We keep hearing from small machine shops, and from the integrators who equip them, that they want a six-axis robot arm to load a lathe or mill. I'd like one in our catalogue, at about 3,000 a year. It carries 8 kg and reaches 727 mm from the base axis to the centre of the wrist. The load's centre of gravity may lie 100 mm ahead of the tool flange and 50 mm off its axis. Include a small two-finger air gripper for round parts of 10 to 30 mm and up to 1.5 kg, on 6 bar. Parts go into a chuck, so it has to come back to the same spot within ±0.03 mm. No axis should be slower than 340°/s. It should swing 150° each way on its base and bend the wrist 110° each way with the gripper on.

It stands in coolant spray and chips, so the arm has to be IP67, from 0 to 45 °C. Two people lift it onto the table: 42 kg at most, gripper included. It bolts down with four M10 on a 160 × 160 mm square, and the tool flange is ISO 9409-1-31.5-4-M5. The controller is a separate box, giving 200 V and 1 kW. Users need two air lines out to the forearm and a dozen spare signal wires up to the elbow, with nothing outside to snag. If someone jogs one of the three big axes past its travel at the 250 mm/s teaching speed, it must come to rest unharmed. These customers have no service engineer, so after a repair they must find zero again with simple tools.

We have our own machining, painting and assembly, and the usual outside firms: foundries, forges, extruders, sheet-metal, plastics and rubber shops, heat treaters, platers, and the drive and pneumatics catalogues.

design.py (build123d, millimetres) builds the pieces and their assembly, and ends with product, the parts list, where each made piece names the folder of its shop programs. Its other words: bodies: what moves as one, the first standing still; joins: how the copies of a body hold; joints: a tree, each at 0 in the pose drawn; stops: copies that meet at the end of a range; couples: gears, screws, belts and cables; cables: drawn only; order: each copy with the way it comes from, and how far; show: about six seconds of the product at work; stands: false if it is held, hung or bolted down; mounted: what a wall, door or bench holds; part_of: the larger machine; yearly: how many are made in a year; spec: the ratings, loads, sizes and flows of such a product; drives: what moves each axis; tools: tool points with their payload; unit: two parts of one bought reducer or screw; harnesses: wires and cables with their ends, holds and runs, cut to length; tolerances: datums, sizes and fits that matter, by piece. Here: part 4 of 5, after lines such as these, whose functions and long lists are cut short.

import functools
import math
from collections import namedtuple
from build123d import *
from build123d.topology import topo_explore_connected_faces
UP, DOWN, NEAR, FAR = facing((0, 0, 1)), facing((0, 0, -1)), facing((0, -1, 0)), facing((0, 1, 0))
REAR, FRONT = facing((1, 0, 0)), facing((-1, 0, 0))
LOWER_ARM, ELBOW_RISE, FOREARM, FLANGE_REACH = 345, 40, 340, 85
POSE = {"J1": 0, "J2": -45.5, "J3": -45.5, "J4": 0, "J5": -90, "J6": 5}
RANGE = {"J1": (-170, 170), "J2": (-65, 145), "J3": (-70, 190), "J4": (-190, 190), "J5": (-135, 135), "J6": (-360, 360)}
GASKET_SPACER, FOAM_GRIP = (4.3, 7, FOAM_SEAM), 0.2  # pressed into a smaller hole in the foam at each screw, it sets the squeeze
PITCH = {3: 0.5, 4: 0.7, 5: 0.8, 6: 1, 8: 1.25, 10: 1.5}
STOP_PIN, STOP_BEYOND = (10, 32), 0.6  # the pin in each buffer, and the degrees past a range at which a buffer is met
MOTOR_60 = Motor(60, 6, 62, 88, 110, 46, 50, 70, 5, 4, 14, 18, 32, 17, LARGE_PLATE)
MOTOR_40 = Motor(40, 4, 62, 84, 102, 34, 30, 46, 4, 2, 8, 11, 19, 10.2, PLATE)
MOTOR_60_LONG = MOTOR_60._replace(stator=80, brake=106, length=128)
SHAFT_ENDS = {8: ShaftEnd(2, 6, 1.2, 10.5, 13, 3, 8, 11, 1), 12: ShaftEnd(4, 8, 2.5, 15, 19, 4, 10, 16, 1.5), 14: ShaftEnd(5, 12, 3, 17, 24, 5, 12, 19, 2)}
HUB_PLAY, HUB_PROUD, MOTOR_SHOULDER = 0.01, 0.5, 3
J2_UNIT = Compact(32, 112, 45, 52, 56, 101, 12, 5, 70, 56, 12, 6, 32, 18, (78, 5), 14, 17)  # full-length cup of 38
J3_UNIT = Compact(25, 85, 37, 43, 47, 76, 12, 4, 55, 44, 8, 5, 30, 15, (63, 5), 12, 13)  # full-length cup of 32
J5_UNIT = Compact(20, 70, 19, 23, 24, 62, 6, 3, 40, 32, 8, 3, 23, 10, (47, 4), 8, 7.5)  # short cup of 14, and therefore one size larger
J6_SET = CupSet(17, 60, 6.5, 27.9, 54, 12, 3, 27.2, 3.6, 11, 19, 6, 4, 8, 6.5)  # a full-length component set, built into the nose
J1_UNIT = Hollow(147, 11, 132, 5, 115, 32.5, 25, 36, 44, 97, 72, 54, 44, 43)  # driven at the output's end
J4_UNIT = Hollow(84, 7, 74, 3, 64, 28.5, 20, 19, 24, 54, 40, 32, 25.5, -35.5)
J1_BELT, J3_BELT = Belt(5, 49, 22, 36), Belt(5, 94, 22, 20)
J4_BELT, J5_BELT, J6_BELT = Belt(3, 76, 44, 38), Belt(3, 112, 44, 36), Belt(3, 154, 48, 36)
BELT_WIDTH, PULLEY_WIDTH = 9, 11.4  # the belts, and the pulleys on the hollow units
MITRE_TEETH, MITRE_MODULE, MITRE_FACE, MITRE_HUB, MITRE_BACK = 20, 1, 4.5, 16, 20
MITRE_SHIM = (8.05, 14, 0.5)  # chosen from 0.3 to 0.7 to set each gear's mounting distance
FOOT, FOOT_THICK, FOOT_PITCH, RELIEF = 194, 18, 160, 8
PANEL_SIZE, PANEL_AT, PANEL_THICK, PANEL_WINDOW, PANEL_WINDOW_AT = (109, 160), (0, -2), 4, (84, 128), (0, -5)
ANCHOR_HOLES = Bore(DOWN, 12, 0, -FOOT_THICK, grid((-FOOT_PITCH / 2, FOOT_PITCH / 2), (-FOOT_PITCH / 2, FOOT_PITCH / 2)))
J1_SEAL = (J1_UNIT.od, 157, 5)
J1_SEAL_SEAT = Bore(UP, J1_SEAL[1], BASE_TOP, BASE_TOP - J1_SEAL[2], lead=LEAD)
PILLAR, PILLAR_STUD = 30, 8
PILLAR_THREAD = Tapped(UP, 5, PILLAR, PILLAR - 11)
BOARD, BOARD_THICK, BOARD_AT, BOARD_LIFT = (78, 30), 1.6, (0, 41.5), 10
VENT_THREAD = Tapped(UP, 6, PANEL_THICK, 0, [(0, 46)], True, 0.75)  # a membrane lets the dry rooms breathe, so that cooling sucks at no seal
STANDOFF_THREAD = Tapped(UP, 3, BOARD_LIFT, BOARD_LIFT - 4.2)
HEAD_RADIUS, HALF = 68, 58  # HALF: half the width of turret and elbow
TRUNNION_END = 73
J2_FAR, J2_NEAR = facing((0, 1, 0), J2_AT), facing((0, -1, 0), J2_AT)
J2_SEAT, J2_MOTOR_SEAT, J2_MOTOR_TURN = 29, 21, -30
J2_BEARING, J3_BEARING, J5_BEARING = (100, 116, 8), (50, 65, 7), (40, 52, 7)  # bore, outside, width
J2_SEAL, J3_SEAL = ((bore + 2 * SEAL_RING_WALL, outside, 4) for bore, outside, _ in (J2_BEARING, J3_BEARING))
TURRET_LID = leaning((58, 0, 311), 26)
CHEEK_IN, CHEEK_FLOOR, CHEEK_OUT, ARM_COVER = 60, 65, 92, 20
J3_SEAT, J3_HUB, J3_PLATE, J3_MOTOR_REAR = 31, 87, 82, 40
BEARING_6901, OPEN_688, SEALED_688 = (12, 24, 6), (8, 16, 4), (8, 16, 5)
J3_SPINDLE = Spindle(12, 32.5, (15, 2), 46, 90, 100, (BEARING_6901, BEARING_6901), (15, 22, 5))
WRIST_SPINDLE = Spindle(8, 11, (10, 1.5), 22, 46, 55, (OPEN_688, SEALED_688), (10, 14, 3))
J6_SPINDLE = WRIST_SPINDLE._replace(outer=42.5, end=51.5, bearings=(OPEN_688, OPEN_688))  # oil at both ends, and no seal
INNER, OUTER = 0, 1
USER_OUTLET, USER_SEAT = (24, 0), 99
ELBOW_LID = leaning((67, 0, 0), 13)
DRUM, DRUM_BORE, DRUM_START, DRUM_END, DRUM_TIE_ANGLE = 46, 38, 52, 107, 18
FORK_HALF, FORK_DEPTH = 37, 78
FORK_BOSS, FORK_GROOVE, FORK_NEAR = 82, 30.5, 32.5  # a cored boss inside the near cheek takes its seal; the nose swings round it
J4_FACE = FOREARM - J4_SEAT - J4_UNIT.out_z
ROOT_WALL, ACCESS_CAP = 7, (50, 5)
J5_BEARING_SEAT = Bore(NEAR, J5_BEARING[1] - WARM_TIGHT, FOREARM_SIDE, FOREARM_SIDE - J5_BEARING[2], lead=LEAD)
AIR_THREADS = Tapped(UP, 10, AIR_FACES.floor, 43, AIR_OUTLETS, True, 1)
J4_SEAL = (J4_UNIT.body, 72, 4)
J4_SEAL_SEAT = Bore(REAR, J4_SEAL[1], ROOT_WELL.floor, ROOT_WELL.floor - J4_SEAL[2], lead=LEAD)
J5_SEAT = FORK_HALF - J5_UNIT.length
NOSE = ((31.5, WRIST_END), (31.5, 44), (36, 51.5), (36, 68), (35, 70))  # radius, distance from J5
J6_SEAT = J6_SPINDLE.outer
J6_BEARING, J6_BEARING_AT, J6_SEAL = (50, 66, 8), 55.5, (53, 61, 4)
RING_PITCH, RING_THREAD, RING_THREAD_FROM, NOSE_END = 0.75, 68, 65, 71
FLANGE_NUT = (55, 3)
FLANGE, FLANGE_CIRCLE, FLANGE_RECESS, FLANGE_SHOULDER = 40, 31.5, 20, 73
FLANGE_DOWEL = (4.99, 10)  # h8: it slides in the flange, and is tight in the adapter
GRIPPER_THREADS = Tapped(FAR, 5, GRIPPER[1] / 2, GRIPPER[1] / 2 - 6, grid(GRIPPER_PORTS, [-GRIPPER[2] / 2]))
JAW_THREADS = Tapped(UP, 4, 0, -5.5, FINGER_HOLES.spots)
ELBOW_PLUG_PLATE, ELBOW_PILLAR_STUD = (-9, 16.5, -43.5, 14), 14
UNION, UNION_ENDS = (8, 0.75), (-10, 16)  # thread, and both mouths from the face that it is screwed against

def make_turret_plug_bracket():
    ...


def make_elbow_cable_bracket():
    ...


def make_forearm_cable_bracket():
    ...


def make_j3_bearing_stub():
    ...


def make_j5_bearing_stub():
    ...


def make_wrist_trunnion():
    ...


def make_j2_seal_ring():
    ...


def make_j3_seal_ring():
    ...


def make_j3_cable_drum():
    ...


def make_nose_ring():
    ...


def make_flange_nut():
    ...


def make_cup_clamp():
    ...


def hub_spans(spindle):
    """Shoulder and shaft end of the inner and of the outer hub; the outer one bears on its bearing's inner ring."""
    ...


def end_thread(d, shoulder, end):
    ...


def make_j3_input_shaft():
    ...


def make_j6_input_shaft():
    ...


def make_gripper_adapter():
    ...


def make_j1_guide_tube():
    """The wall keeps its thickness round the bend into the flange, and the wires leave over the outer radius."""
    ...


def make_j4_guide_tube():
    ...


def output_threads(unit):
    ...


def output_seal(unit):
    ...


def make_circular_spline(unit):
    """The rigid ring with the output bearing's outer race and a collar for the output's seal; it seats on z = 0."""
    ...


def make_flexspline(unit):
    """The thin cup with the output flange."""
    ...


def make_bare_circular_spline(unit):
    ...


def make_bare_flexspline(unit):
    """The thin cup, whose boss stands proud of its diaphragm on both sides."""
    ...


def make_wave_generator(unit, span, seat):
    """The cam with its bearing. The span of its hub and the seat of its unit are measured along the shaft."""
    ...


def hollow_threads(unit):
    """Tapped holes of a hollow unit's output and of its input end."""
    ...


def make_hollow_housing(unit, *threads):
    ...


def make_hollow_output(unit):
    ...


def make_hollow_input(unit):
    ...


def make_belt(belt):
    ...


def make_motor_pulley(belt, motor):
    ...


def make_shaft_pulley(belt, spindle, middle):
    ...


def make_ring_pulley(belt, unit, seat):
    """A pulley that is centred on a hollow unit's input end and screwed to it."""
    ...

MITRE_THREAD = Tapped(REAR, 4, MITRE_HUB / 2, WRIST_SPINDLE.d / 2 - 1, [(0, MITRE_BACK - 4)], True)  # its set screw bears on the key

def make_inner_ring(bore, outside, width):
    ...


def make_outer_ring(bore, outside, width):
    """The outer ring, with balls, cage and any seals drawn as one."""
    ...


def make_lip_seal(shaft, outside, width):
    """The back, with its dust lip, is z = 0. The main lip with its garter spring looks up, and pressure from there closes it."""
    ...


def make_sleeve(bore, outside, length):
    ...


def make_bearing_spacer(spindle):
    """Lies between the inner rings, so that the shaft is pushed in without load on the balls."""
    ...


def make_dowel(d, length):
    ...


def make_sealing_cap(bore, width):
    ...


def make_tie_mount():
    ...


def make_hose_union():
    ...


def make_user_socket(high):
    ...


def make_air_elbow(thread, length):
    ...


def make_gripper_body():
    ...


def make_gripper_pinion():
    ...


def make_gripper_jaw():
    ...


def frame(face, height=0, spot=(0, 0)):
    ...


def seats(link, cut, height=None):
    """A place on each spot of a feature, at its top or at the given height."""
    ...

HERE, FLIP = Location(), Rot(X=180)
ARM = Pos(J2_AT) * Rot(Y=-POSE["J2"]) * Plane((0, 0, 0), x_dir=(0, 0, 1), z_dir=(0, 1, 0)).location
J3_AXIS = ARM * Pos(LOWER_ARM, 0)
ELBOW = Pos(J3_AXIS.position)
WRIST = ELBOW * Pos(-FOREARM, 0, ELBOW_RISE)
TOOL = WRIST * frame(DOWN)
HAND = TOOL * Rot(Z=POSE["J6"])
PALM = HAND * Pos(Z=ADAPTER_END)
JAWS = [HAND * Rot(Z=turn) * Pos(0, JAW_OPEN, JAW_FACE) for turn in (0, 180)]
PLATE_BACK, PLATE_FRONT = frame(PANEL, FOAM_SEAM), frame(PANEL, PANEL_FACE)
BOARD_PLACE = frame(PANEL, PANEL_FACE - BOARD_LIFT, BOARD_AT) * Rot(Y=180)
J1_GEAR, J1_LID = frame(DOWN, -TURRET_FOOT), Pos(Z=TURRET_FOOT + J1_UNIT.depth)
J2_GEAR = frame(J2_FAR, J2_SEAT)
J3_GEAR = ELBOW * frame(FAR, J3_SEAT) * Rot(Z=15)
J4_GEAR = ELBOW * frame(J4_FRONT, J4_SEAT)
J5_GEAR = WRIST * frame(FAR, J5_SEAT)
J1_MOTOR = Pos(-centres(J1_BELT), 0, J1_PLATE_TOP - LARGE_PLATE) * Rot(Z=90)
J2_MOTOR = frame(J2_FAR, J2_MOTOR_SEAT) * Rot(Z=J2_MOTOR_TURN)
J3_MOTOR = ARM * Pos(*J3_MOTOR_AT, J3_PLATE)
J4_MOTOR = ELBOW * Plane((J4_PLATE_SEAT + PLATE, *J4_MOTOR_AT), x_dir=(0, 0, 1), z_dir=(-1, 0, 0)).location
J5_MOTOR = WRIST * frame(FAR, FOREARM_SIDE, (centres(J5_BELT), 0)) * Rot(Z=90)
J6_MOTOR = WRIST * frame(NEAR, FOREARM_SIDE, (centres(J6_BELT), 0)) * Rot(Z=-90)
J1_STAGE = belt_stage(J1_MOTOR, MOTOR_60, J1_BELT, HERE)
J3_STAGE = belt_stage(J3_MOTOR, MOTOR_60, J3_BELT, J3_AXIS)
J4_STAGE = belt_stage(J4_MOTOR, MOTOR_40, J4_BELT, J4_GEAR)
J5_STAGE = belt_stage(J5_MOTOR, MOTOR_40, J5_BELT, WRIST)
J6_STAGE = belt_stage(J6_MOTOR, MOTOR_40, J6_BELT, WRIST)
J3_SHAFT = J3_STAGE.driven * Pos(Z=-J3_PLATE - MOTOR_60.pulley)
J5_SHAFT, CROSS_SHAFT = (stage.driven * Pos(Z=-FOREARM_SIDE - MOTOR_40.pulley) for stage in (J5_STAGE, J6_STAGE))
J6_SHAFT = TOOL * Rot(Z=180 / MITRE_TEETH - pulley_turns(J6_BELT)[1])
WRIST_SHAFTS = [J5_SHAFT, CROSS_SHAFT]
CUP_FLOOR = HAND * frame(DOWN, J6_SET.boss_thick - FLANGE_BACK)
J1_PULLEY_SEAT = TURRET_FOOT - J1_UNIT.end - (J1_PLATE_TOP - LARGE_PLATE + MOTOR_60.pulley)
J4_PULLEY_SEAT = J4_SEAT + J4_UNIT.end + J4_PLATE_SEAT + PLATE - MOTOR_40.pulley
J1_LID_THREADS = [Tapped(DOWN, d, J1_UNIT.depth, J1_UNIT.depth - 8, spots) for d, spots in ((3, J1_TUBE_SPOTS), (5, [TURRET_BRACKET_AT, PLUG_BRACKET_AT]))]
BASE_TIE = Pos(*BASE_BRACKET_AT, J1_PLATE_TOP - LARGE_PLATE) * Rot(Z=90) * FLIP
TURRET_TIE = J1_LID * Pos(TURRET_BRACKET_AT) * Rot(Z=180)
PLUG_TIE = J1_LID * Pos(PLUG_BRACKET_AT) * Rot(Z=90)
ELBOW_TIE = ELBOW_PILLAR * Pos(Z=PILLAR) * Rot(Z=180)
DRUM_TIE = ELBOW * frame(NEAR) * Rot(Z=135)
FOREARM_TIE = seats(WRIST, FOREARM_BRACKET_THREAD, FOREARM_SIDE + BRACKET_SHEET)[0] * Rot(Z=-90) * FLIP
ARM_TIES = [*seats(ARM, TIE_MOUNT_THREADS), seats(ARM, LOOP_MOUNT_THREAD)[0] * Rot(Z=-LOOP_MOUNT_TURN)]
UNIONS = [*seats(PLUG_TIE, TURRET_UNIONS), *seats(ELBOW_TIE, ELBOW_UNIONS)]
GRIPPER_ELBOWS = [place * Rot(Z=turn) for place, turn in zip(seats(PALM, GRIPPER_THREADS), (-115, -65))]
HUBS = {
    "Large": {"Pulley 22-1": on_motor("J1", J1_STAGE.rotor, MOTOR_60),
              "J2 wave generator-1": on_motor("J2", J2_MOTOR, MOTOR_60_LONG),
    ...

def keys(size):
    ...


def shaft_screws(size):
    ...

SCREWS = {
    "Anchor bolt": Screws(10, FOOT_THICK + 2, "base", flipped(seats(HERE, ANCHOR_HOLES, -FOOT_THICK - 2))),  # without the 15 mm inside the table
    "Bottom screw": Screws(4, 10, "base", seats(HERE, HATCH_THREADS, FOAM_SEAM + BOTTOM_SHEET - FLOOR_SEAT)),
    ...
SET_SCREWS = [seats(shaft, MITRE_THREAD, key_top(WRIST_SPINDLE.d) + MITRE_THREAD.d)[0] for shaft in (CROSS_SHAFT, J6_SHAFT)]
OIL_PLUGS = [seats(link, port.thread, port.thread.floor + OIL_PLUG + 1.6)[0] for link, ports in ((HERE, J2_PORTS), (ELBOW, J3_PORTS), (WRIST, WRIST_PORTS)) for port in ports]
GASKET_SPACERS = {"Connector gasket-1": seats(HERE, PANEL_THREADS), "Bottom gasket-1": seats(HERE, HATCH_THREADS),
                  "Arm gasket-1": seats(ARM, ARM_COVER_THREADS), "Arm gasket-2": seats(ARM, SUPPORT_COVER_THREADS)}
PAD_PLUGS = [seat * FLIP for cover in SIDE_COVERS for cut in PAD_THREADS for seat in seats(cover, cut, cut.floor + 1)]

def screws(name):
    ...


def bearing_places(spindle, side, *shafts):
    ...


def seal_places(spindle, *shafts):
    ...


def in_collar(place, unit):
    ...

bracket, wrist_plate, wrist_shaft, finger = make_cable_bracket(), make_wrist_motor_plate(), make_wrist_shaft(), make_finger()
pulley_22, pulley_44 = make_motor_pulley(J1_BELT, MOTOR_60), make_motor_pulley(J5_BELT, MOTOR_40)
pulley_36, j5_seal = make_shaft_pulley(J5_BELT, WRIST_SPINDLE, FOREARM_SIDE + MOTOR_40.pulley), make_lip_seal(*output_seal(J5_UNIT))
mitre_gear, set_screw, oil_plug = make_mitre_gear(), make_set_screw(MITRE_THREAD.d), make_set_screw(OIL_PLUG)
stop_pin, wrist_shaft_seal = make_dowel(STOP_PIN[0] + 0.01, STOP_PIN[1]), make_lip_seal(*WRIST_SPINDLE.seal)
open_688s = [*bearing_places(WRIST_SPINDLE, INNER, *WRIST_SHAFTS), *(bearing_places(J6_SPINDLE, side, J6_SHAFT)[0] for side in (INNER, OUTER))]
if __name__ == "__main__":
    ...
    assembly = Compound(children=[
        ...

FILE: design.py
        J1_GEAR * make_hollow_output(J1_UNIT),  # J1 reducer output-1
        J1_STAGE.driven * Pos(Z=J1_PULLEY_SEAT + J1_UNIT.end) * FLIP * make_hollow_input(J1_UNIT),  # J1 reducer input-1
        J1_LID * make_j1_guide_tube(),  # J1 guide tube-1
        Pos(Z=J1_SEAL_SEAT.floor) * make_lip_seal(*J1_SEAL),  # J1 seal-1
        J2_GEAR * make_circular_spline(J2_UNIT),  # J2 circular spline-1
        ARM * Pos(Z=J2_SEAT) * make_flexspline(J2_UNIT),  # J2 flexspline-1
        J2_GEAR * Rot(Z=J2_MOTOR_TURN) * make_wave_generator(J2_UNIT, (MOTOR_SHOULDER, MOTOR_60.reach), J2_SEAT - J2_MOTOR_SEAT),  # J2 wave generator-1
        in_collar(J2_GEAR, J2_UNIT) * make_lip_seal(*output_seal(J2_UNIT)),  # J2 output seal-1
        ARM * Pos(Z=J2_SEAT + J2_UNIT.length) * make_sealing_cap(J2_UNIT.bore, 7),  # J2 cap-1
        ARM * Pos(Z=-TRUNNION_END) * make_inner_ring(*J2_BEARING),  # J2 bearing inner ring-1
        ARM * Pos(Z=-TRUNNION_END) * make_outer_ring(*J2_BEARING),  # J2 bearing outer ring-1
        ARM * Pos(Z=-CHEEK_IN - J2_SEAL[2]) * make_lip_seal(*J2_SEAL),  # J2 seal-1
        frame(J2_NEAR, HALF) * make_j2_seal_ring(),  # J2 seal ring-1
        J3_GEAR * make_circular_spline(J3_UNIT),  # J3 circular spline-1
        J3_AXIS * Pos(Z=J3_SEAT) * make_flexspline(J3_UNIT),  # J3 flexspline-1
        J3_SHAFT * Pos(Z=J3_SEAT) * make_wave_generator(J3_UNIT, hub_spans(J3_SPINDLE)[INNER], J3_SEAT),  # J3 wave generator-1
        in_collar(J3_GEAR, J3_UNIT) * make_lip_seal(*output_seal(J3_UNIT)),  # J3 output seal-1
        J3_AXIS * make_j3_bearing_stub(),  # J3 bearing stub-1
        J3_SHAFT * make_j3_input_shaft(),  # J3 input shaft-1
        bearing_places(J3_SPINDLE, INNER, J3_SHAFT)[0] * make_inner_ring(*BEARING_6901),  # Open bearing 6901 inner ring-1
        bearing_places(J3_SPINDLE, INNER, J3_SHAFT)[0] * make_outer_ring(*BEARING_6901),  # Open bearing 6901 outer ring-1
        bearing_places(J3_SPINDLE, OUTER, J3_SHAFT)[0] * make_inner_ring(*BEARING_6901),  # Bearing 6901 inner ring-1
        bearing_places(J3_SPINDLE, OUTER, J3_SHAFT)[0] * make_outer_ring(*BEARING_6901),  # Bearing 6901 outer ring-1
        J3_SHAFT * make_bearing_spacer(J3_SPINDLE),  # J3 bearing spacer-1
        seal_places(J3_SPINDLE, J3_AXIS)[0] * make_lip_seal(*J3_SPINDLE.seal),  # J3 shaft seal-1
        J3_AXIS * Pos(Z=-TRUNNION_END) * make_inner_ring(*J3_BEARING),  # J3 bearing inner ring-1
        J3_AXIS * Pos(Z=-TRUNNION_END) * make_outer_ring(*J3_BEARING),  # J3 bearing outer ring-1
        J3_AXIS * Pos(Z=-CHEEK_IN - J3_SEAL[2]) * make_lip_seal(*J3_SEAL),  # J3 seal-1
        ELBOW * frame(NEAR, HALF) * make_j3_seal_ring(),  # J3 seal ring-1
        DRUM_TIE * Rot(Z=-DRUM_TIE_ANGLE) * make_j3_cable_drum(),  # J3 cable drum-1
        J4_GEAR * make_hollow_housing(J4_UNIT),  # J4 reducer housing-1
        J4_GEAR * make_hollow_output(J4_UNIT),  # J4 reducer output-1
        J4_STAGE.driven * Pos(Z=J4_PULLEY_SEAT - J4_UNIT.end) * make_hollow_input(J4_UNIT),  # J4 reducer input-1
        WRIST * frame(REAR, J4_FACE) * make_j4_guide_tube(),  # J4 guide tube-1
        WRIST * frame(REAR, J4_SEAL_SEAT.floor) * make_lip_seal(*J4_SEAL),  # J4 seal-1
        WRIST * frame(FRONT, -FORK_DEPTH) * make_sealing_cap(*ACCESS_CAP),  # Access cap-1
        J5_GEAR * make_circular_spline(J5_UNIT),  # J5 circular spline-1
        J5_GEAR * make_flexspline(J5_UNIT),  # J5 flexspline-1
        J5_SHAFT * Pos(Z=J5_SEAT) * make_wave_generator(J5_UNIT, hub_spans(WRIST_SPINDLE)[INNER], J5_SEAT),  # J5 wave generator-1
        *[place * j5_seal for place in (in_collar(J5_GEAR, J5_UNIT), WRIST * frame(NEAR, FORK_NEAR + J5_UNIT.seal[1]) * FLIP)],  # J5 seal
        WRIST * frame(FAR) * make_j5_bearing_stub(),  # J5 bearing stub-1
        WRIST * frame(NEAR) * make_wrist_trunnion(),  # Wrist trunnion-1
        WRIST * frame(NEAR, J5_BEARING_SEAT.floor) * make_inner_ring(*J5_BEARING),  # J5 bearing inner ring-1
        WRIST * frame(NEAR, J5_BEARING_SEAT.floor) * make_outer_ring(*J5_BEARING),  # J5 bearing outer ring-1
        *[place * wrist_shaft for place in WRIST_SHAFTS],  # Wrist shaft
        J6_SHAFT * make_j6_input_shaft(),  # J6 input shaft-1
        *[place * make_inner_ring(*OPEN_688) for place in open_688s],  # Open bearing 688 inner ring
        *[place * make_outer_ring(*OPEN_688) for place in open_688s],  # Open bearing 688 outer ring
        *[place * make_inner_ring(*SEALED_688) for place in bearing_places(WRIST_SPINDLE, OUTER, *WRIST_SHAFTS)],  # Bearing 688 inner ring
        *[place * make_outer_ring(*SEALED_688) for place in bearing_places(WRIST_SPINDLE, OUTER, *WRIST_SHAFTS)],  # Bearing 688 outer ring
        J6_SHAFT * make_bearing_spacer(J6_SPINDLE),  # J6 bearing spacer-1
        *[place * make_bearing_spacer(WRIST_SPINDLE) for place in WRIST_SHAFTS],  # Wrist bearing spacer
        *[place * wrist_shaft_seal for place in seal_places(WRIST_SPINDLE, *WRIST_SHAFTS)],  # Wrist shaft seal
        *[place * Pos(Z=MITRE_BACK) * make_sleeve(*MITRE_SHIM) for place in (CROSS_SHAFT, J6_SHAFT)],  # Mitre shim
        *[place * mitre_gear for place in (CROSS_SHAFT, J6_SHAFT)],  # Mitre gear
        TOOL * Pos(Z=J6_SEAT) * make_bare_circular_spline(J6_SET),  # J6 circular spline-1
        HAND * Pos(Z=J6_SEAT) * make_bare_flexspline(J6_SET),  # J6 flexspline-1
        J6_SHAFT * Pos(Z=J6_SEAT) * make_wave_generator(J6_SET, hub_spans(J6_SPINDLE)[OUTER], J6_SEAT),  # J6 wave generator-1
        CUP_FLOOR * make_cup_clamp(),  # Cup clamp-1
        HAND * Pos(Z=J6_BEARING_AT) * make_inner_ring(*J6_BEARING),  # J6 bearing inner ring-1
        TOOL * Pos(Z=J6_BEARING_AT) * make_outer_ring(*J6_BEARING),  # J6 bearing outer ring-1
        HAND * frame(DOWN, -J6_BEARING_AT) * make_flange_nut(),  # Flange nut-1
        TOOL * make_nose_ring(),  # Nose ring-1
        TOOL * frame(DOWN, -NOSE_END) * make_lip_seal(*J6_SEAL),  # J6 seal-1
        *[stage.driver * pulley_22 for stage in (J1_STAGE, J3_STAGE)],  # Pulley 22
        *[stage.driven * pulley_36 for stage in (J5_STAGE, J6_STAGE)],  # Pulley 36
        *[stage.driver * pulley_44 for stage in (J4_STAGE, J5_STAGE)],  # Pulley 44
        J6_STAGE.driver * make_motor_pulley(J6_BELT, MOTOR_40),  # Pulley 48-1
        J1_STAGE.driven * make_ring_pulley(J1_BELT, J1_UNIT, J1_PULLEY_SEAT),  # J1 pulley-1
        J3_STAGE.driven * make_shaft_pulley(J3_BELT, J3_SPINDLE, J3_PLATE + MOTOR_60.pulley),  # J3 pulley-1
        J4_STAGE.driven * make_ring_pulley(J4_BELT, J4_UNIT, J4_PULLEY_SEAT),  # J4 pulley-1
        J1_STAGE.belt * make_belt(J1_BELT),  # J1 belt-1
        J3_STAGE.belt * make_belt(J3_BELT),  # J3 belt-1
        J4_STAGE.belt * make_belt(J4_BELT),  # J4 belt-1
        J5_STAGE.belt * make_belt(J5_BELT),  # J5 belt-1
        J6_STAGE.belt * make_belt(J6_BELT),  # J6 belt-1
        *keys("Large"),  # Large key
        *keys("J3"),  # J3 key
        *keys("Small"),  # Small key
        *shaft_screws("Large"),  # Large shaft screw
        *shaft_screws("J3"),  # J3 shaft screw
        *shaft_screws("Small"),  # Small shaft screw
        *[place * set_screw for place in SET_SCREWS],  # Set screw
        *[place * oil_plug for place in OIL_PLUGS],  # Oil plug
        *[place * set_screw for place in PAD_PLUGS],  # Pad plug
        *[place * bracket for place in (BASE_TIE, TURRET_TIE)],  # Cable bracket
        PLUG_TIE * make_turret_plug_bracket(),  # Turret plug bracket-1
        *[place * make_hose_union() for place in UNIONS],  # Hose union
        ELBOW_TIE * make_elbow_cable_bracket(),  # Elbow cable bracket-1
        FOREARM_TIE * make_forearm_cable_bracket(),  # Forearm cable bracket-1
        *[place * make_tie_mount() for place in ARM_TIES],  # Tie mount
        ELBOW * Pos(*USER_OUTLET, USER_SEAT) * make_user_socket(3),  # Elbow user socket-1
        *[place * make_air_elbow(10, 8) for place in seats(WRIST, AIR_THREADS)],  # Air outlet
        HAND * make_gripper_adapter(),  # Gripper adapter-1
        HAND * Pos(FLANGE_CIRCLE / 2, 0, FLANGE_REACH - 5) * make_dowel(*FLANGE_DOWEL),  # Flange dowel-1
        PALM * make_gripper_body(),  # Gripper body-1
        JAWS[0] * make_gripper_jaw(),  # Near jaw-1
        JAWS[1] * make_gripper_jaw(),  # Far jaw-1
        PALM * make_gripper_pinion(),  # Gripper pinion-1
        *[place * finger for place in JAWS],  # Finger
        *[place * make_air_elbow(5, 4) for place in GRIPPER_ELBOWS],  # Gripper elbow
        *screws("Anchor bolt"),  # Anchor bolt
        *screws("Bottom screw"),  # Bottom screw
        *screws("Connector plate screw"),  # Connector plate screw
        *screws("Main socket screw"),  # Main socket screw
        *screws("Earth screw"),  # Earth screw
        *screws("Board screw"),  # Board screw
        *screws("Frame earth screw"),  # Frame earth screw
        *screws("J1 output screw"),  # J1 output screw
        *screws("J1 plate screw"),  # J1 plate screw
        *screws("J1 motor screw"),  # J1 motor screw
        *screws("Base bracket screw"),  # Base bracket screw
        *screws("J1 pulley screw"),  # J1 pulley screw
        *screws("J1 flange screw"),  # J1 flange screw
        *screws("Guide tube screw"),  # Guide tube screw
        *screws("Turret bracket screw"),  # Turret bracket screw
        *screws("J2 ring screw"),  # J2 ring screw
        *screws("J2 motor screw"),  # J2 motor screw
        *screws("Turret cover screw"),  # Turret cover screw
        *screws("J2 output screw"),  # J2 output screw
        *screws("J3 output screw"),  # J3 output screw
        *screws("J3 plate screw"),  # J3 plate screw
        *screws("J3 motor screw"),  # J3 motor screw
        *screws("Support screw"),  # Support screw
        *screws("Tie mount screw"),  # Tie mount screw
        *screws("Far cover screw"),  # Far cover screw
        *screws("Near cover screw"),  # Near cover screw
        *screws("J3 ring screw"),  # J3 ring screw
        *screws("J4 flange screw"),  # J4 flange screw
        *screws("J4 plate screw"),  # J4 plate screw
        *screws("Elbow bracket screw"),  # Elbow bracket screw
        *screws("J4 motor screw"),  # J4 motor screw
        *screws("Elbow cover screw"),  # Elbow cover screw
        *screws("J4 pulley screw"),  # J4 pulley screw
        *screws("J4 output screw"),  # J4 output screw
        *screws("J5 output screw"),  # J5 output screw
        *screws("J5 motor screw"),  # J5 motor screw
        *screws("J6 motor screw"),  # J6 motor screw
        *screws("J5 plate screw"),  # J5 plate screw
        *screws("J6 plate screw"),  # J6 plate screw
        *screws("Forearm bracket screw"),  # Forearm bracket screw
        *screws("J5 cover screw"),  # J5 cover screw
        *screws("J6 cover screw"),  # J6 cover screw
        *screws("J5 ring screw"),  # J5 ring screw
        *screws("Trunnion screw"),  # Trunnion screw
        *screws("J6 ring screw"),  # J6 ring screw
        *screws("Flange screw"),  # Flange screw
        *screws("Adapter screw"),  # Adapter screw
        *screws("Gripper screw"),  # Gripper screw
        *screws("Near finger screw"),  # Near finger screw
        *screws("Far finger screw"),  # Far finger screw
    ])


# ================================================================ the product
def at(place, *point):
    return [round(v, 3) for v in (place * Pos(*point or (0, 0, 0))).position]


def way(place, *direction):
    return [round(v, 6) for v in (place * Pos(*direction or (0, 0, 1))).position - place.position]


def copies(name, count=None):
    return [f"{name}-{k + 1}" for k in range(count or len(SCREWS[name].places))]


def made(material, finish, *names):
    return {name: {"folder": name.lower().replace(" ", "_"), "material": material, "finish": finish} for name in names}


def bought(name, material, finish, grams, *threads):
    return {"bought": name, "material": material, "finish": finish, "grams": grams, "threads": [one for group in threads for one in group]}


def female(*cuts):
    return [{"male": False, "d": cut.d, "pitch": PITCH[cut.d], "from": at(place), "to": at(place, 0, 0, cut.floor - cut.top)} for cut in cuts for place in seats(HERE, cut)]


def male(d, pitch, length):
    return [{"male": True, "d": d, "pitch": pitch, "from": [0, 0, 0], "to": [0, 0, -length]}]


def servo(size, motor, name, grams):
    return {f"{size} motor stator": bought(name, "electrical steel", "black paint", grams[0]),
            f"{size} motor rotor": bought(name, "steel", "bright steel", grams[1], female(end_thread(motor.shaft, MOTOR_SHOULDER, motor.reach))),
            f"{size} motor brake": bought(name, "steel", "grey steel", grams[2]),
            f"{size} motor encoder": bought(name, "plastic", "#8c1c18 plastic", grams[3])}


def ring_thread(is_male, d, start, end):
    return [{"male": is_male, "d": d, "pitch": RING_PITCH, "from": [0, 0, start], "to": [0, 0, end]}]


def compact_unit(joint, unit, cup, ratio, torque, rpm, grams):
    name = f"strain wave reducer, {cup} cup unit {unit.size} with crossed roller output bearing, {ratio} to 1, {torque} N m, {rpm} rpm in oil"
    return {f"{joint} circular spline": bought(name, "ductile iron", "grey steel", grams[0]),
            f"{joint} flexspline": bought(name, "alloy steel", "bright steel", grams[1], female(output_threads(unit))),
            f"{joint} wave generator": bought(name, "bearing steel", "blackened steel", grams[2])}


def bearing_rings(piece, name, grams):
    return {f"{piece} {part} ring": bought(name, "bearing steel", "ground steel", mass) for part, mass in zip(("inner", "outer"), grams)}


def thin_bearing(joint, size, rating, grams, form="radial, clearance C3, sealed"):
    return bearing_rings(f"{joint} bearing", "thin section bearing {} x {} x {}, {}, {} kN".format(*size, form, rating), grams)


def ball_bearing(piece, size, form, grams):
    return bearing_rings(piece, "deep groove ball bearing {} x {} x {}, {}, clearance C3".format(*size, form), grams)


def timing_belt(belt, grams):
    name = f"timing belt HTD {belt.pitch}M, {belt.pitch} mm pitch, {BELT_WIDTH} wide, endless, {belt.pitch * belt.teeth} long, {belt.teeth} teeth"
    return {**bought(name, "rubber", "black rubber", grams), "flexible": True}


def timing_pulley(pitch, teeth, bore, form, grams):
    return bought(f"timing pulley HTD {pitch}M, {teeth} teeth, for a belt of {BELT_WIDTH}, bore {bore}, {form}", "aluminium 6061", "aluminium", grams)


def shaft_end(name, d, grams):
    size = SHAFT_ENDS[d]
    screw = f"socket head screw M{size.screw} x {size.screw_length} with captive washer {size.washer} x {size.washer_thick}, class 12.9, thread lock"
    return {f"{name} key": bought(f"parallel key DIN 6885 A {size.key} x {size.key} x {size.key_length}", "steel", "bright steel", grams[0]),
            f"{name} shaft screw": bought(screw, "alloy steel", "black steel", grams[1], male(size.screw, PITCH[size.screw], size.screw_length - size.washer_thick))}


def lip_seal(size, grams):
    # Drawn as fitted: when free, the rim is 0.3 over its seat and the lip 1 under its shaft
    return bought("rotary shaft seal {:g} x {:g} x {:g}, slim section, with stainless garter spring and dust lip, nbr".format(*size), "rubber", "black rubber", grams)


BLUE = "#1247a8 gloss paint"
# The hollow units come sealed and filled for life. At top speed J2 to J6 turn their wave generators at 6420, 7020, 7330, 7430 and 8330 rpm,
# which is more than grease allows: these gears run in oil, ISO VG 68.
J1_REDUCER = "strain wave reducer, hollow, size 32, driven at the output's end, 50 to 1, 76 N m, bore 36"
J4_REDUCER = "strain wave reducer, hollow unit 17, 80 to 1, 22 N m, 10000 rpm in oil, bore 19"
J6_REDUCER = "strain wave reducer, full-length cup set 17 with keyed hub, 50 to 1, 16 N m, 10000 rpm in oil"
PARALLEL_GRIPPER = "rack and pinion parallel gripper, pneumatic, twin cylinders, bore 16, stroke 32, 6 bar"
PIECES = {
    # The A356 castings are solution treated, quenched and aged to T6 before they are milled.
    **made("aluminium A356", BLUE, "Base", "Turret", "Lower arm", "Arm support", "Elbow housing", "Forearm", "Wrist housing"),
    **made("aluminium A380", BLUE, "Turret cover", "Far arm cover", "Near arm cover", "Elbow cover", "Forearm cover"),
    **made("aluminium 6061-T6", BLUE, "Wrist nose"),
    **made("aluminium 6061-T6", "aluminium", "Gripper adapter", "Finger", "J3 cable drum"),
    **made("steel C45", "blackened steel", "J3 bearing stub", "J5 bearing stub", "J3 input shaft", "Wrist shaft", "J6 input shaft", "Cup clamp", "Flange nut"),
    **made("stainless steel 420", "ground steel", "Wrist trunnion", "J2 seal ring", "J3 seal ring"),
    **made("steel C45", "nickel", "Tool flange", "Nose ring"),
    **made("acetal (POM)", "white plastic", "J1 guide tube", "J4 guide tube"),
    **made("mild steel S235", "zinc steel", "J1 motor plate", "J3 motor plate", "J4 motor plate", "Wrist motor plate", "Connector plate",
           "Cable bracket", "Turret plug bracket", "Elbow cable bracket", "Forearm cable bracket"),
    **made("steel DC01", "zinc steel", "Bottom plate"),
    **made("rubber NBR", "black rubber", "Turret gasket", "Elbow gasket", "Forearm gasket"),
    **made("foam", "black rubber", "Arm gasket", "Bottom gasket", "Connector gasket"),
    **made("FR4", "green", "Battery board"),
    # Motors, reducers, lip seals, pulleys and spacers are ordered to the sizes drawn, not from stock
    **servo("Shoulder", MOTOR_60_LONG, "AC servo motor 600 W 200 V, frame 60, 1.91 N m, 6500 rpm, with oil seal, 24 V holding brake 2.2 N m and 24 bit absolute encoder", (1150, 440, 400, 70)),
    **servo("Large", MOTOR_60, "AC servo motor 400 W 200 V, frame 60, 1.27 N m, 6500 rpm, with 24 V holding brake 1.5 N m and 24 bit absolute encoder", (850, 330, 400, 70)),
    **servo("Small", MOTOR_40, "AC servo motor 150 W 200 V, frame 40, 0.48 N m, 6500 rpm, with 24 V holding brake 0.48 N m and 24 bit absolute encoder", (410, 115, 170, 40)),
    "J1 reducer housing": bought(J1_REDUCER, "alloy steel", "grey steel", 3060, female(*J1_LID_THREADS)),
    "J1 reducer output": bought(J1_REDUCER, "bearing steel", "bright steel", 900, female(hollow_threads(J1_UNIT)[0])),
    "J1 reducer input": bought(J1_REDUCER, "alloy steel", "bright steel", 400, female(hollow_threads(J1_UNIT)[1])),
    "J4 reducer housing": bought(J4_REDUCER, "alloy steel", "grey steel", 680),
    "J4 reducer output": bought(J4_REDUCER, "bearing steel", "bright steel", 200, female(hollow_threads(J4_UNIT)[0])),
    "J4 reducer input": bought(J4_REDUCER, "alloy steel", "bright steel", 120, female(hollow_threads(J4_UNIT)[1])),
    # Rated and repeated peak torques: 137 and 333 N m at J2, 63 and 137 at J3, 24 and 51 at J5, 16 and 34 at J6.
    **compact_unit("J2", J2_UNIT, "full-length", 100, 137, 7000, (1700, 475, 470)),
    **compact_unit("J3", J3_UNIT, "full-length", 80, 63, 7500, (715, 230, 210)),
    **compact_unit("J5", J5_UNIT, "short", 80, 24, 10000, (300, 85, 70)),
    "J6 circular spline": bought(J6_REDUCER, "ductile iron", "grey steel", 60),
    "J6 flexspline": bought(J6_REDUCER, "alloy steel", "bright steel", 33),
    "J6 wave generator": bought(J6_REDUCER, "bearing steel", "blackened steel", 45),
    **thin_bearing("J2", J2_BEARING, 9.4, (60, 80)),
    **thin_bearing("J3", J3_BEARING, 6.1, (22, 30)),
    **thin_bearing("J5", J5_BEARING, 3.4, (14, 18)),
    **thin_bearing("J6", J6_BEARING, 5, (30, 42), "four-point, preloaded, open"),
    **ball_bearing("Bearing 6901", BEARING_6901, "6901-2RS, sealed and greased for life", (4, 7)),
    **ball_bearing("Open bearing 6901", BEARING_6901, "6901, open, runs in oil", (4, 6.5)),
    **ball_bearing("Bearing 688", SEALED_688, "628/8-2RS, sealed and greased for life", (1.3, 2.6)),
    **ball_bearing("Open bearing 688", OPEN_688, "618/8, open, runs in oil", (1, 2.1)),
    # The seals of dry rooms turn their sprung lip to the outside, those of oil rooms to the oil; all are packed with grease between their lips.
    "J1 seal": lip_seal(J1_SEAL, 20),
    "J2 seal": lip_seal(J2_SEAL, 13),
    "J3 seal": lip_seal(J3_SEAL, 7),
    "J4 seal": lip_seal(J4_SEAL, 6),
    "J5 seal": lip_seal(output_seal(J5_UNIT), 3),
    "J6 seal": lip_seal(J6_SEAL, 5),
    "J2 output seal": lip_seal(output_seal(J2_UNIT), 8),
    "J3 output seal": lip_seal(output_seal(J3_UNIT), 6),
    "J3 shaft seal": lip_seal(J3_SPINDLE.seal, 2),
    "Wrist shaft seal": lip_seal(WRIST_SPINDLE.seal, 0.4),
    **{name: bought(f"rubber-covered sealing cap {size}, nbr", "rubber", "black rubber", grams)
       for name, size, grams in (("Access cap", "50 x 5", 14), ("J2 cap", "32 x 7", 7))},
    "J1 belt": timing_belt(J1_BELT, 8),
    "J3 belt": timing_belt(J3_BELT, 16),
    "J4 belt": timing_belt(J4_BELT, 4),
    "J5 belt": timing_belt(J5_BELT, 6),
    "J6 belt": timing_belt(J6_BELT, 8),
    "Pulley 22": timing_pulley(5, J1_BELT.driver, MOTOR_60.shaft, "keyed, two flanges", 25),
    "Pulley 36": timing_pulley(3, J5_BELT.driven, WRIST_SPINDLE.d, "keyed, no flanges", 24),
    "Pulley 44": timing_pulley(3, J5_BELT.driver, MOTOR_40.shaft, "keyed, two flanges", 38),
    "Pulley 48": timing_pulley(3, J6_BELT.driver, MOTOR_40.shaft, "keyed, two flanges", 46),
    "J1 pulley": timing_pulley(5, J1_BELT.driven, J1_UNIT.bore, "bolted, no flanges", 54),
    "J3 pulley": timing_pulley(5, J3_BELT.driven, J3_SPINDLE.d, "keyed, no flanges", 16),
    "J4 pulley": timing_pulley(3, J4_BELT.driven, J4_UNIT.bore, "bolted, no flanges", 23),
    "Mitre gear": bought("spiral mitre bevel gear, module 1, 20 teeth, bore 8 with keyway, hardened teeth", "hardened steel", "blackened steel", 16, female(MITRE_THREAD)),
    "Mitre shim": bought("shim ring DIN 988 8 x 14 x 0.5", "steel", "bright steel", 0.4),
    **shaft_end("Large", MOTOR_60.shaft, (2.1, 8)),
    **shaft_end("J3", J3_SPINDLE.d, (0.9, 4.2)),
    **shaft_end("Small", WRIST_SPINDLE.d, (0.2, 1.6)),
    "J3 bearing spacer": bought("spacer sleeve 12.1 x 15 x 32, hardened and ground", "bearing steel", "ground steel", 15.5),
    "Wrist bearing spacer": bought("spacer sleeve 8.1 x 10 x 15, hardened and ground", "bearing steel", "ground steel", 3.2),
    "J6 bearing spacer": bought("spacer sleeve 8.1 x 10 x 12.5, hardened and ground", "bearing steel", "ground steel", 2.6),
    "Gasket spacer": bought("spacer ring {:g} x {:g} x {:g}, stainless steel".format(*GASKET_SPACER), "stainless steel", "bright steel", 0.4),
    **{name: bought(f"male-female hexagon standoff M5 x {PILLAR} + {stud}, 8 across flats, steel", "steel", "zinc steel", grams, male(5, PITCH[5], stud), female(PILLAR_THREAD))
       for name, stud, grams in (("Pillar", PILLAR_STUD, 12), ("Elbow pillar", ELBOW_PILLAR_STUD, 13))},
    "Stop pin": bought("hardened dowel pin ISO 8734 {} x {}".format(*STOP_PIN), "hardened steel", "bright steel", 19.7),
    "J1 stop buffer": bought("oval polyurethane buffer bush 15 x 19 x 17, 90 Shore A, for a pin of 10", "polyurethane", "#1247a8 plastic", 3.3),
    **{f"{joint} stop buffer": bought("polyurethane buffer bush 20 x 12, 90 Shore A, for a pin of 10", "polyurethane", "#1247a8 plastic", 3.4) for joint in ("J2", "J3")},
    "Tie mount": bought("screw-fixed cable tie mount 22 x 14, M4", "PA6", "white plastic", 2),
    "Main socket": bought("heavy-duty modular bulkhead socket size 10B with latches and gasket; three modules: two of 12 contacts, 10 A 250 V, "
                          "and one of 36 signal contacts, 4 A 32 V; frame with PE", "aluminium", "#b4b2ac paint", 190),
    "Main plug": bought("heavy-duty hood plug size 10B, top entry, with M32 clamp gland", "aluminium", "#b4b2ac paint", 380),
    "Base user socket": bought("M12 17-pin feed-through panel socket, M14 x 1, with sealing cap", "brass", "nickel", 25, male(14, 1, 12)),
    "Elbow user socket": bought("M12 17-pin feed-through flush socket, M14 x 1, with sealing cap", "brass", "#1247a8 plastic", 16, male(14, 1, 12)),
    "Air inlet": bought("push-in bulkhead union M12 x 1, 4 mm tube, 10 bar", "brass", "brass", 35, male(12, 1, 6)),
    "Hose union": bought("miniature push-in bulkhead union M8 x 0.75, 4 mm tube, 10 bar", "brass", "nickel", 8, male(*UNION, -UNION_ENDS[0])),
    "Vent": bought("screw-in membrane vent M6 x 0.75, IP68", "stainless steel", "bright steel", 2.5, male(VENT_THREAD.d, VENT_THREAD.pitch, PANEL_THICK)),
    "Air outlet": bought("push-in bulkhead elbow M10 x 1, 4 to 3 mm tube, swivelling, 10 bar", "brass", "black plastic", 12, male(10, 1, 8)),
    "Gripper elbow": bought("miniature push-in elbow M5 for 3 mm tube, 10 bar", "brass", "black plastic", 5, male(5, 0.8, 4)),

    "Gripper body": bought(PARALLEL_GRIPPER, "aluminium", "aluminium", 300, female(GRIPPER_THREADS)),
    **{f"{side} jaw": bought(PARALLEL_GRIPPER, "stainless steel", "bright steel", 60, female(JAW_THREADS)) for side in ("Near", "Far")},
    "Gripper pinion": bought(PARALLEL_GRIPPER, "hardened steel", "bright steel", 2),
    "Set screw": {"bought": "ISO4026 M4x4"},
    "Pad plug": {"bought": "ISO4026 M4x4"},
    "Oil plug": {"bought": "ISO4026 M6x6", "finish": BLUE},
    "Flange dowel": {"bought": "ISO2338 5x10"},
    "Anchor washer": {"bought": "ISO7089 M10"},
    "Earth nut": {"bought": "ISO4032 M4"},  # drawn down on the plate; the earth lead's ring lies under it
    "Earth washer": bought("serrated lock washer DIN 6798 A 4.3, zinc plated", "spring steel", "zinc steel", 0.15),
    "Board standoff": bought(f"closed-end clinch spacer M3 x {BOARD_LIFT}, steel, for a hole of 4.2", "steel", "zinc steel", 0.94, female(STANDOFF_THREAD)),
    **{name: {"bought": f"ISO4762 M{s.d}x{s.length}", "finish": BLUE if "cover" in name else "zinc steel" if "earth" in name.lower() else "black steel"}
       for name, s in SCREWS.items()},
}
PIECES["Wrist nose"]["threads"] = ring_thread(False, RING_THREAD, NOSE[-1][1], RING_THREAD_FROM)
PIECES["Nose ring"]["threads"] = ring_thread(True, RING_THREAD, NOSE[-1][1], RING_THREAD_FROM)
PIECES["Tool flange"]["threads"] = ring_thread(True, J6_BEARING[0], J6_BEARING_AT - FLANGE_NUT[1], J6_BEARING_AT + RING_PITCH)
PIECES["Flange nut"]["threads"] = ring_thread(False, J6_BEARING[0], 0, FLANGE_NUT[1])
PIECES["Anchor bolt"] = {**bought("socket head anchor screw M10, class 12.9, drawn down to the table that it goes into", "alloy steel", "black steel", 33, male(10, PITCH[10], FOOT_THICK + 2)),
                         "hosted": True}


def motor_case(size, number):
    return [f"{size} motor {part}-{number}" for part in ("stator", "brake", "encoder")]


# The two bearings of each input shaft, the inner one first.
SHAFT_BEARINGS = {"J3": (("Open bearing 6901", 1), ("Bearing 6901", 1)), "J5": (("Open bearing 688", 1), ("Bearing 688", 1)),
                  "cross": (("Open bearing 688", 2), ("Bearing 688", 2)), "J6": (("Open bearing 688", 3), ("Open bearing 688", 4))}


def rings(shaft, part):
    return [f"{name} {part} ring-{number}" for name, number in SHAFT_BEARINGS[shaft]]


def ones(*names):
    return [f"{name}-1" for name in names]


def spacers_of(gasket_copy):
    owners = [owner for owner, places in GASKET_SPACERS.items() for _ in places]
    return [f"Gasket spacer-{k}" for k, owner in enumerate(owners, 1) if owner == gasket_copy]


def hub_fixings(name):
    """The key and the screw of a hub, and its seat."""
    size = next(size for size, hubs in HUBS.items() if name in hubs)
    number = list(HUBS[size]).index(name) + 1
    return f"{size} key-{number}", name.replace("Mitre gear", "Set screw") if "Mitre" in name else f"{size} shaft screw-{number}", HUBS[size][name]


BODIES = {
    "base": ["Base-1"],
    "turret": [*ones("Turret", "Turret cover", "Turret gasket", "J1 reducer housing", "J1 guide tube", "J2 circular spline", "J2 output seal", "J2 seal ring",
                     "J2 bearing inner ring", "Turret plug bracket"), "Cable bracket-2", "Hose union-1", "Hose union-2", "Oil plug-1", "Oil plug-2", *motor_case("Shoulder", 1)],
    "lower arm": [*ones("Lower arm", "Arm support", "Far arm cover", "Near arm cover", "J2 flexspline", "J2 cap", "J3 flexspline", "J2 bearing outer ring", "J2 seal",
                        "J3 bearing outer ring", "J3 seal", "J3 bearing stub", "J3 shaft seal", "J3 motor plate", "J3 belt"), "Stop pin-2", "Stop pin-3",
                  *copies("J2 stop buffer", 2), *copies("Arm gasket", 2), *spacers_of("Arm gasket-1"), *spacers_of("Arm gasket-2"),
                  *copies("Tie mount", len(ARM_TIES)), *rings("J3", "outer"), *motor_case("Large", 2)],
    "elbow": [*ones("Elbow housing", "Elbow cover", "Elbow gasket", "J3 circular spline", "J3 output seal", "J3 seal ring", "J3 bearing inner ring", "J4 reducer housing",
                    "J4 motor plate", "J4 belt", "Elbow pillar", "Elbow cable bracket", "J3 cable drum", "Elbow user socket", "J3 stop buffer"),
              "Stop pin-4", "Hose union-3", "Hose union-4", "Oil plug-3", "Oil plug-4", *motor_case("Small", 1)],
    "forearm": [*ones("Forearm", "J4 reducer output", "J4 guide tube", "J4 seal", "Access cap", "J5 flexspline", "J5 bearing stub", "J5 bearing outer ring",
                      "Wrist shaft seal", "J5 belt", "J6 belt", "Forearm cable bracket"), "J5 seal-2", *copies("Forearm cover", 2), *copies("Forearm gasket", 2),
                *copies("Pad plug", 8), *copies("Wrist motor plate", 2), *copies("Air outlet", 2), *rings("J5", "outer"), *motor_case("Small", 2), *motor_case("Small", 3)],
    "wrist": [*ones("Wrist housing", "Wrist nose", "Wrist trunnion", "J5 circular spline", "J5 seal", "J5 bearing inner ring", "J6 circular spline", "J6 seal"),
              "Wrist shaft seal-2", "Oil plug-5", "Oil plug-6", "Nose ring-1", "J6 bearing outer ring-1", *rings("cross", "outer"), *rings("J6", "outer")],
    "flange": [*ones("Tool flange", "J6 flexspline", "Cup clamp", "J6 bearing inner ring", "Flange nut", "Gripper adapter", "Flange dowel", "Gripper body"), *copies("Gripper elbow", 2)],
    "near jaw": ["Near jaw-1", "Finger-1"],
    "far jaw": ["Far jaw-1", "Finger-2"],
    "pinion": ["Gripper pinion-1"],
    "J1 rotor": ["Large motor rotor-1"],
    "J1 input": ones("J1 reducer input", "J1 pulley"),
    "J2 rotor": ["Shoulder motor rotor-1"],
    "J3 rotor": ["Large motor rotor-2"],
    "J3 input": [*ones("J3 input shaft", "J3 bearing spacer"), *rings("J3", "inner")],
    "J4 rotor": ["Small motor rotor-1"],
    "J4 input": ones("J4 reducer input", "J4 pulley"),
    "J5 rotor": ["Small motor rotor-2"],
    "J5 input": ["Wrist shaft-1", "Wrist bearing spacer-1", *rings("J5", "inner")],
    "J6 rotor": ["Small motor rotor-3"],
    "J6 cross shaft": ["Wrist shaft-2", "Wrist bearing spacer-2", "Mitre shim-1", *rings("cross", "inner")],
    "J6 input": [*ones("J6 input shaft", "J6 bearing spacer"), "Mitre shim-2", *rings("J6", "inner")],
}
BODIES = {body: [*members, *(copy for name, s in SCREWS.items() if s.body == body for copy in copies(name)),
                 *(copy for hubs in HUBS.values() for name, hub in hubs.items() if hub.body == body for copy in (name, *hub_fixings(name)[:2]))]
          for body, members in BODIES.items()}

# The input shafts are a light push fit in their bearings, whose inner rings the outer hub's screw clamps against the collar.
# The trunnions slide into their bearings: the reducers' bearings alone locate the joints along their axes.
PRESSED = {
    "Base-1": ones("J1 seal", "Stop pin"),
    "Stop pin-1": ["J1 stop buffer-1"],
    "Connector plate-1": copies("Board standoff", 4),  # clinched
    "Turret-1": ["J2 seal ring-1"],
    "J2 circular spline-1": ["J2 output seal-1"],
    "J2 flexspline-1": ["J2 cap-1"],
    "Lower arm-1": ["Stop pin-2", "Stop pin-3"],
    "Stop pin-2": ["J2 stop buffer-1"],
    "Stop pin-3": ["J2 stop buffer-2"],
    "Arm support-1": ones("J2 bearing outer ring", "J3 bearing outer ring", "J2 seal", "J3 seal"),
    "Elbow housing-1": [*ones("J3 seal ring", "J3 cable drum"), "Stop pin-4"],
    "Stop pin-4": ["J3 stop buffer-1"],
    "J3 circular spline-1": ["J3 output seal-1"],
    "Forearm-1": [*ones("J4 guide tube", "J4 seal", "Access cap", "J5 bearing outer ring"), "J5 seal-2"],  # the J4 output also shuts the tube's flange in
    "J3 bearing stub-1": ["J3 shaft seal-1", *rings("J3", "outer")],
    "J5 bearing stub-1": ["Wrist shaft seal-1", *rings("J5", "outer")],
    "J5 circular spline-1": ["J5 seal-1"],
    "Wrist trunnion-1": ["Wrist shaft seal-2", *rings("cross", "outer")],
    "Wrist nose-1": rings("J6", "outer"),
    "Nose ring-1": ["J6 seal-1"],
    "Gripper adapter-1": ["Flange dowel-1"],
    **{foam: spacers_of(foam) for foam in GASKET_SPACERS},
}

ABOVE, BELOW, NEARSIDE, FARSIDE, AHEAD, BEHIND = [0, 0, 1], [0, 0, -1], [0, -1, 0], [0, 1, 0], [-1, 0, 0], [1, 0, 0]


def axis(name, on, moves, place, direction):
    return {"name": name, "type": "hinge", "on": on, "moves": moves, "at": at(place), "axis": direction, "range": [end - POSE[name] for end in RANGE[name]]}


def spins(body, on, place, direction):
    return {"name": body, "type": "hinge", "on": on, "moves": body, "at": at(place), "axis": direction}


def put(names, side=None, travel=60):
    names = [names] if isinstance(names, str) else list(names)
    return {"put": names, "from": side, "travel": travel} if side else {"put": names}


def screw_in(name, travel=260):
    return put(copies(name), way(SCREWS[name].places[0]), travel)


def in_nooks(name):
    return [{"put": [f"{name}-{k + 1}"], "path": [[0, 0, 45], [x, -y, 0]]} for k, (x, y) in enumerate(ANCHOR_HOLES.spots)]


def under_arm(names):
    """The turret is closed after its plugs are mated; J2 is swung forward to give a straight driver room."""
    return {"put": names, "path": [way(frame(TURRET_LID), 0, 0, 16), [60, 0, -60]]}


def key_in(name):
    key, _, hub = hub_fixings(name)
    return put(key, way(hub.shaft, *BEHIND), 8)


def outward(hub):
    return way(hub.shaft, 0, 0, math.copysign(1, hub.end - hub.shoulder))


def lock(name):
    _, screw, hub = hub_fixings(name)
    return put(screw, way(hub.shaft, *BEHIND) if "Mitre" in name else outward(hub), 80)


def hub_on(name):
    return [put(name, outward(hub_fixings(name)[2])), lock(name)]


def oil_plugs(*numbers):
    return [put(f"Oil plug-{k}", way(OIL_PLUGS[k - 1]), 20) for k in numbers]


def group(name, *steps):
    return {"group": name, "steps": list(steps)}


def foam_on(gasket_copy, side):
    """The spacers are pushed into the foam on the bench, and go on with it."""
    return [group(gasket_copy.lower(), put(gasket_copy), put(spacers_of(gasket_copy), side, 10)), put(f"@{gasket_copy.lower()}", side)]


def joint_bearing(joint):
    return ones(f"{joint} bearing inner ring", f"{joint} bearing outer ring")


def gear_unit(joint):
    return ones(f"{joint} circular spline", f"{joint} flexspline")


def hollow_unit(joint):
    return ones(f"{joint} reducer housing", f"{joint} reducer output", f"{joint} reducer input")


def belt_drive(joint, size, number, plate, pulley, shaft_way):
    """A motor with its plate, pulley and belt, built on the bench; the belt slides onto the driven pulley as the motor goes in."""
    return group(f"{joint} drive", put([*motor_case(size, number), f"{size} motor rotor-{number}"]), key_in(pulley), put(plate, shaft_way),
                 screw_in(f"{joint} motor screw"), *hub_on(pulley), {"put": [f"{joint} belt-1"], "in_place": "wound"})


def cartridge(housing, bearings, shaft, out, hubs, sealed=True):
    """The steps that put a shaft into its two bearings, and give it its keys."""
    inward, joint, number = [-v for v in out], shaft.split()[0], shaft[-1]
    inner, outer = zip(rings(bearings, "inner"), rings(bearings, "outer"))
    return [put(housing), *[put(f"{joint} shaft seal-{number}", out)] * sealed, put(inner, inward), put(f"{joint} bearing spacer-{number}", out),
            put(outer, out), put(shaft, inward, 80), *(key_in(hub) for hub in hubs)]


OUTSIDE, INSIDE = way(PLATE_FRONT), way(BOARD_PLACE)
# The seats of the reducers, the J2 motor, the stubs, the spacers, the support, the trunnion, the nose and its ring get liquid gasket
ORDER = [
    put("Base-1"), put("J1 seal-1", ABOVE), put("Stop pin-1", ABOVE), put("J1 stop buffer-1", ABOVE),
    group("J1 unit", put(hollow_unit("J1")), put("J1 guide tube-1", ABOVE, 120), screw_in("Guide tube screw"), put("Cable bracket-2", ABOVE),
          put("Turret plug bracket-1", ABOVE), screw_in("Turret bracket screw"), put(["Hose union-1", "Hose union-2"], FARSIDE)),
    group("turret", put("Turret-1"), put("J2 seal ring-1", NEARSIDE), put("@J1 unit", BELOW, 120), screw_in("J1 flange screw")),
    put("@turret", ABOVE, 100), screw_in("J1 output screw"),
    put("J1 pulley-1", BELOW, 180), screw_in("J1 pulley screw"), put(copies("Pillar", 4), BELOW, 190),
    belt_drive("J1", "Large", 1, "J1 motor plate-1", "Pulley 22-1", ABOVE),
    put("@J1 drive", BELOW, 180), screw_in("J1 plate screw"), put("Cable bracket-1", BELOW, 150), screw_in("Base bracket screw"),
    group("J2 motor", put([*motor_case("Shoulder", 1), "Shoulder motor rotor-1"]), key_in("J2 wave generator-1")),
    put("@J2 motor", NEARSIDE, 160), screw_in("J2 motor screw"), *hub_on("J2 wave generator-1"),
    put(gear_unit("J2"), FARSIDE), screw_in("J2 ring screw"), put("J2 output seal-1", FARSIDE), put("J2 cap-1", FARSIDE), *oil_plugs(2, 1),
    group("lower arm", put("Lower arm-1"), put(["Stop pin-2", "Stop pin-3"], NEARSIDE), put(copies("J2 stop buffer", 2), NEARSIDE)),
    put("@lower arm", FARSIDE, 170), screw_in("J2 output screw"),
    group("J3 cartridge", *cartridge("J3 bearing stub-1", "J3", "J3 input shaft-1", FARSIDE, HUBS["J3"])),
    group("J3 unit", put(gear_unit("J3")), put("J3 output seal-1", FARSIDE), put("@J3 cartridge", FARSIDE, 80), *hub_on("J3 wave generator-1")),
    group("J4 unit", put(hollow_unit("J4")), put("J4 pulley-1", BEHIND), screw_in("J4 pulley screw")),
    belt_drive("J4", "Small", 1, "J4 motor plate-1", "Pulley 44-1", AHEAD),
    group("elbow bracket", put("Elbow cable bracket-1"), put(["Hose union-3", "Hose union-4"], BEHIND, 80)),
    group("forearm", put("Forearm-1"), put("J4 guide tube-1", BEHIND), put("J4 seal-1", BEHIND), put("J5 seal-2", NEARSIDE), put(joint_bearing("J5"), NEARSIDE),
          put(copies("Air outlet", 2), ABOVE)),
    group("wrist", put("Wrist housing-1"), put([*gear_unit("J5"), "J5 wave generator-1"], FARSIDE), screw_in("J5 ring screw"), put("J5 seal-1", FARSIDE), *oil_plugs(5)),
    group("J5 cartridge", *cartridge("J5 bearing stub-1", "J5", "Wrist shaft-1", FARSIDE, ("J5 wave generator-1", "Pulley 36-1"))),
    group("trunnion", *cartridge("Wrist trunnion-1", "cross", "Wrist shaft-2", NEARSIDE, ("Pulley 36-2",)),
          put("Mitre shim-1", FARSIDE), key_in("Mitre gear-1"), *hub_on("Mitre gear-1")),
    group("nose", *cartridge("Wrist nose-1", "J6", "J6 input shaft-1", BELOW, (), sealed=False),
          {"put": [hub_fixings("J6 wave generator-1")[0]], "path": [way(J6_SHAFT, 2, 0, 0), way(J6_SHAFT, 0, 0, 40)]},
          put("Mitre shim-2", ABOVE), key_in("Mitre gear-2"), *hub_on("Mitre gear-2")),
    group("flange", put("Tool flange-1"), put(joint_bearing("J6"), ABOVE), put("Flange nut-1", ABOVE), put("J6 flexspline-1", ABOVE), put("Cup clamp-1", ABOVE),
          screw_in("Flange screw", 70)),
    belt_drive("J5", "Small", 2, "Wrist motor plate-1", "Pulley 44-2", FARSIDE),
    belt_drive("J6", "Small", 3, "Wrist motor plate-2", "Pulley 48-1", NEARSIDE),
    # The upper arm is built, wired and run on the bench.
    group("upper arm", put("Elbow housing-1"), put("J3 seal ring-1", NEARSIDE), put("J3 cable drum-1", NEARSIDE),
          put("Stop pin-4", FARSIDE), put("J3 stop buffer-1", FARSIDE), put("@J3 unit", FARSIDE), screw_in("J3 ring screw"),
          *oil_plugs(3, 4), put("@J4 unit", AHEAD, 80), screw_in("J4 flange screw"), put("Elbow user socket-1", ABOVE),
          put("@J4 drive", BEHIND, 130), screw_in("J4 plate screw"), put("Elbow pillar-1", BEHIND, 130), put("@elbow bracket", BEHIND, 110), screw_in("Elbow bracket screw"),
          put("@forearm", AHEAD, 100), put(copies("J4 output screw"), AHEAD, 320), put("Access cap-1", AHEAD, 140),
          put("Forearm cable bracket-1", FARSIDE), screw_in("Forearm bracket screw"), put("@wrist", AHEAD, 100),
          # The J5 shaft's key is led into the wave generator by eye, through the open bores of trunnion and nose.
          put("@J5 cartridge", FARSIDE), screw_in("J5 output screw"), *hub_on("Pulley 36-1"), lock("J5 wave generator-1"),
          put("@trunnion", NEARSIDE), screw_in("Trunnion screw"), *hub_on("Pulley 36-2"),
          put("@nose", BELOW), put("J6 circular spline-1", BELOW), screw_in("J6 ring screw", 70), *hub_on("J6 wave generator-1"),
          put("@flange", BELOW), put("Nose ring-1", BELOW), put("J6 seal-1", BELOW), *oil_plugs(6),
          put("@J5 drive", FARSIDE, 120), screw_in("J5 plate screw"), put("@J6 drive", NEARSIDE, 120), screw_in("J6 plate screw")),
    put("@upper arm", NEARSIDE, 170), screw_in("J3 output screw"), *hub_on("J3 pulley-1"),
    group("support", put("Arm support-1"), put(joint_bearing("J2"), FARSIDE), put(joint_bearing("J3"), FARSIDE), put(ones("J2 seal", "J3 seal"), FARSIDE),
          put(copies("Tie mount", len(ARM_TIES)), NEARSIDE), screw_in("Tie mount screw")),
    put("@support", NEARSIDE), screw_in("Support screw"),
    belt_drive("J3", "Large", 2, "J3 motor plate-1", "Pulley 22-2", FARSIDE),
    put("@J3 drive", FARSIDE, 140), screw_in("J3 plate screw"),
    put("Earth washer-2", OUTSIDE), screw_in("Frame earth screw"), *foam_on("Connector gasket-1", OUTSIDE),
    group("connector plate", put("Connector plate-1"), put(copies("Board standoff", 4), OUTSIDE), put("Main socket-1", OUTSIDE), screw_in("Main socket screw"),
          put([*copies("Air inlet", 2), "Base user socket-1", "Vent-1"], OUTSIDE), screw_in("Earth screw"), put("Earth washer-1", OUTSIDE), put("Earth nut-1", OUTSIDE),
          put("Battery board-1", INSIDE), screw_in("Board screw")),
    put("@connector plate", OUTSIDE), screw_in("Connector plate screw"),
    *foam_on("Bottom gasket-1", BELOW), put("Bottom plate-1", BELOW), screw_in("Bottom screw"),
    *foam_on("Arm gasket-1", FARSIDE), put("Far arm cover-1", FARSIDE), screw_in("Far cover screw"),
    *foam_on("Arm gasket-2", NEARSIDE), put("Near arm cover-1", NEARSIDE), screw_in("Near cover screw"),
    under_arm(["Turret gasket-1"]), under_arm(["Turret cover-1"]), under_arm(copies("Turret cover screw")),
    put("Elbow gasket-1", way(frame(ELBOW_LID))), put("Elbow cover-1", way(frame(ELBOW_LID))), screw_in("Elbow cover screw"),
    put("Forearm gasket-1", FARSIDE), put("Forearm cover-1", FARSIDE), screw_in("J5 cover screw"), put(copies("Pad plug", 8)[:4], FARSIDE),
    put("Forearm gasket-2", NEARSIDE), put("Forearm cover-2", NEARSIDE), screw_in("J6 cover screw"), put(copies("Pad plug", 8)[4:], NEARSIDE),
    *in_nooks("Anchor washer"), *in_nooks("Anchor bolt"), put("Main plug-1", OUTSIDE),
    group("adapter", put("Gripper adapter-1"), put("Flange dowel-1", ABOVE)),
    put("@adapter", BELOW), screw_in("Adapter screw", 70),
    put(ones("Gripper body", "Near jaw", "Far jaw", "Gripper pinion"), BELOW), screw_in("Gripper screw", 70), put(copies("Gripper elbow", 2), way(GRIPPER_ELBOWS[0])),
    put(copies("Finger", 2), BELOW), screw_in("Near finger screw", 70), screw_in("Far finger screw", 70),
]


# ================================================================ wiring
# The cabinet feeds everything through the main socket: for each motor U, V, W and PE from its own 200 V inverter
# (J2 3.8 A, 11 A peak; J1 and J3 2.5 A, 9.3 A peak; J4 to J6 1.6 A, 5.6 A peak), for each brake a switched 24 V pair (0.3 A),
# and for each encoder 5 V (0.15 A) and its serial line, on a thin screened pair whose screen has a contact in every plug.
# It holds the breaker, the fuses and the motors' overload trips, and its stop buttons cut the inverters and drop the brakes.
# The battery board gives each encoder 3.6 V from a fused cell. 17 user wires (24 V, 0.2 A each) and two air lines pass through.
MOTORS = [(J1_MOTOR, MOTOR_60, "Large motor stator-1"), (J2_MOTOR, MOTOR_60_LONG, "Shoulder motor stator-1"), (J3_MOTOR, MOTOR_60, "Large motor stator-2"),
          (J4_MOTOR, MOTOR_40, "Small motor stator-1"), (J5_MOTOR, MOTOR_40, "Small motor stator-2"), (J6_MOTOR, MOTOR_40, "Small motor stator-3")]
USER_WIRES, AIR_HOSE, WIRE = 17, {"kind": "PU hose 4x2.5", "d": 4}, "flex 600 V PTFE"
# The fine wires between two plugs are twisted into quads and pairs, against the inverters' noise; all are thin enough to bear the twist at J1 and J4.
# By the wires' size: the kind of strand, and its diameter for each number of cores.
FINE, DATA, SMALL_POWER = "AWG28", "screened", "AWG22"
STRANDS = {FINE: ("{}x0.08 robot cable, twisted, no jacket, 600 V PTFE", {4: 2, 2: 1.8}),
           DATA: ("2x0.08 screened robot cable, twisted pair with spiral screen and drain wire, ETFE", {3: 2})}
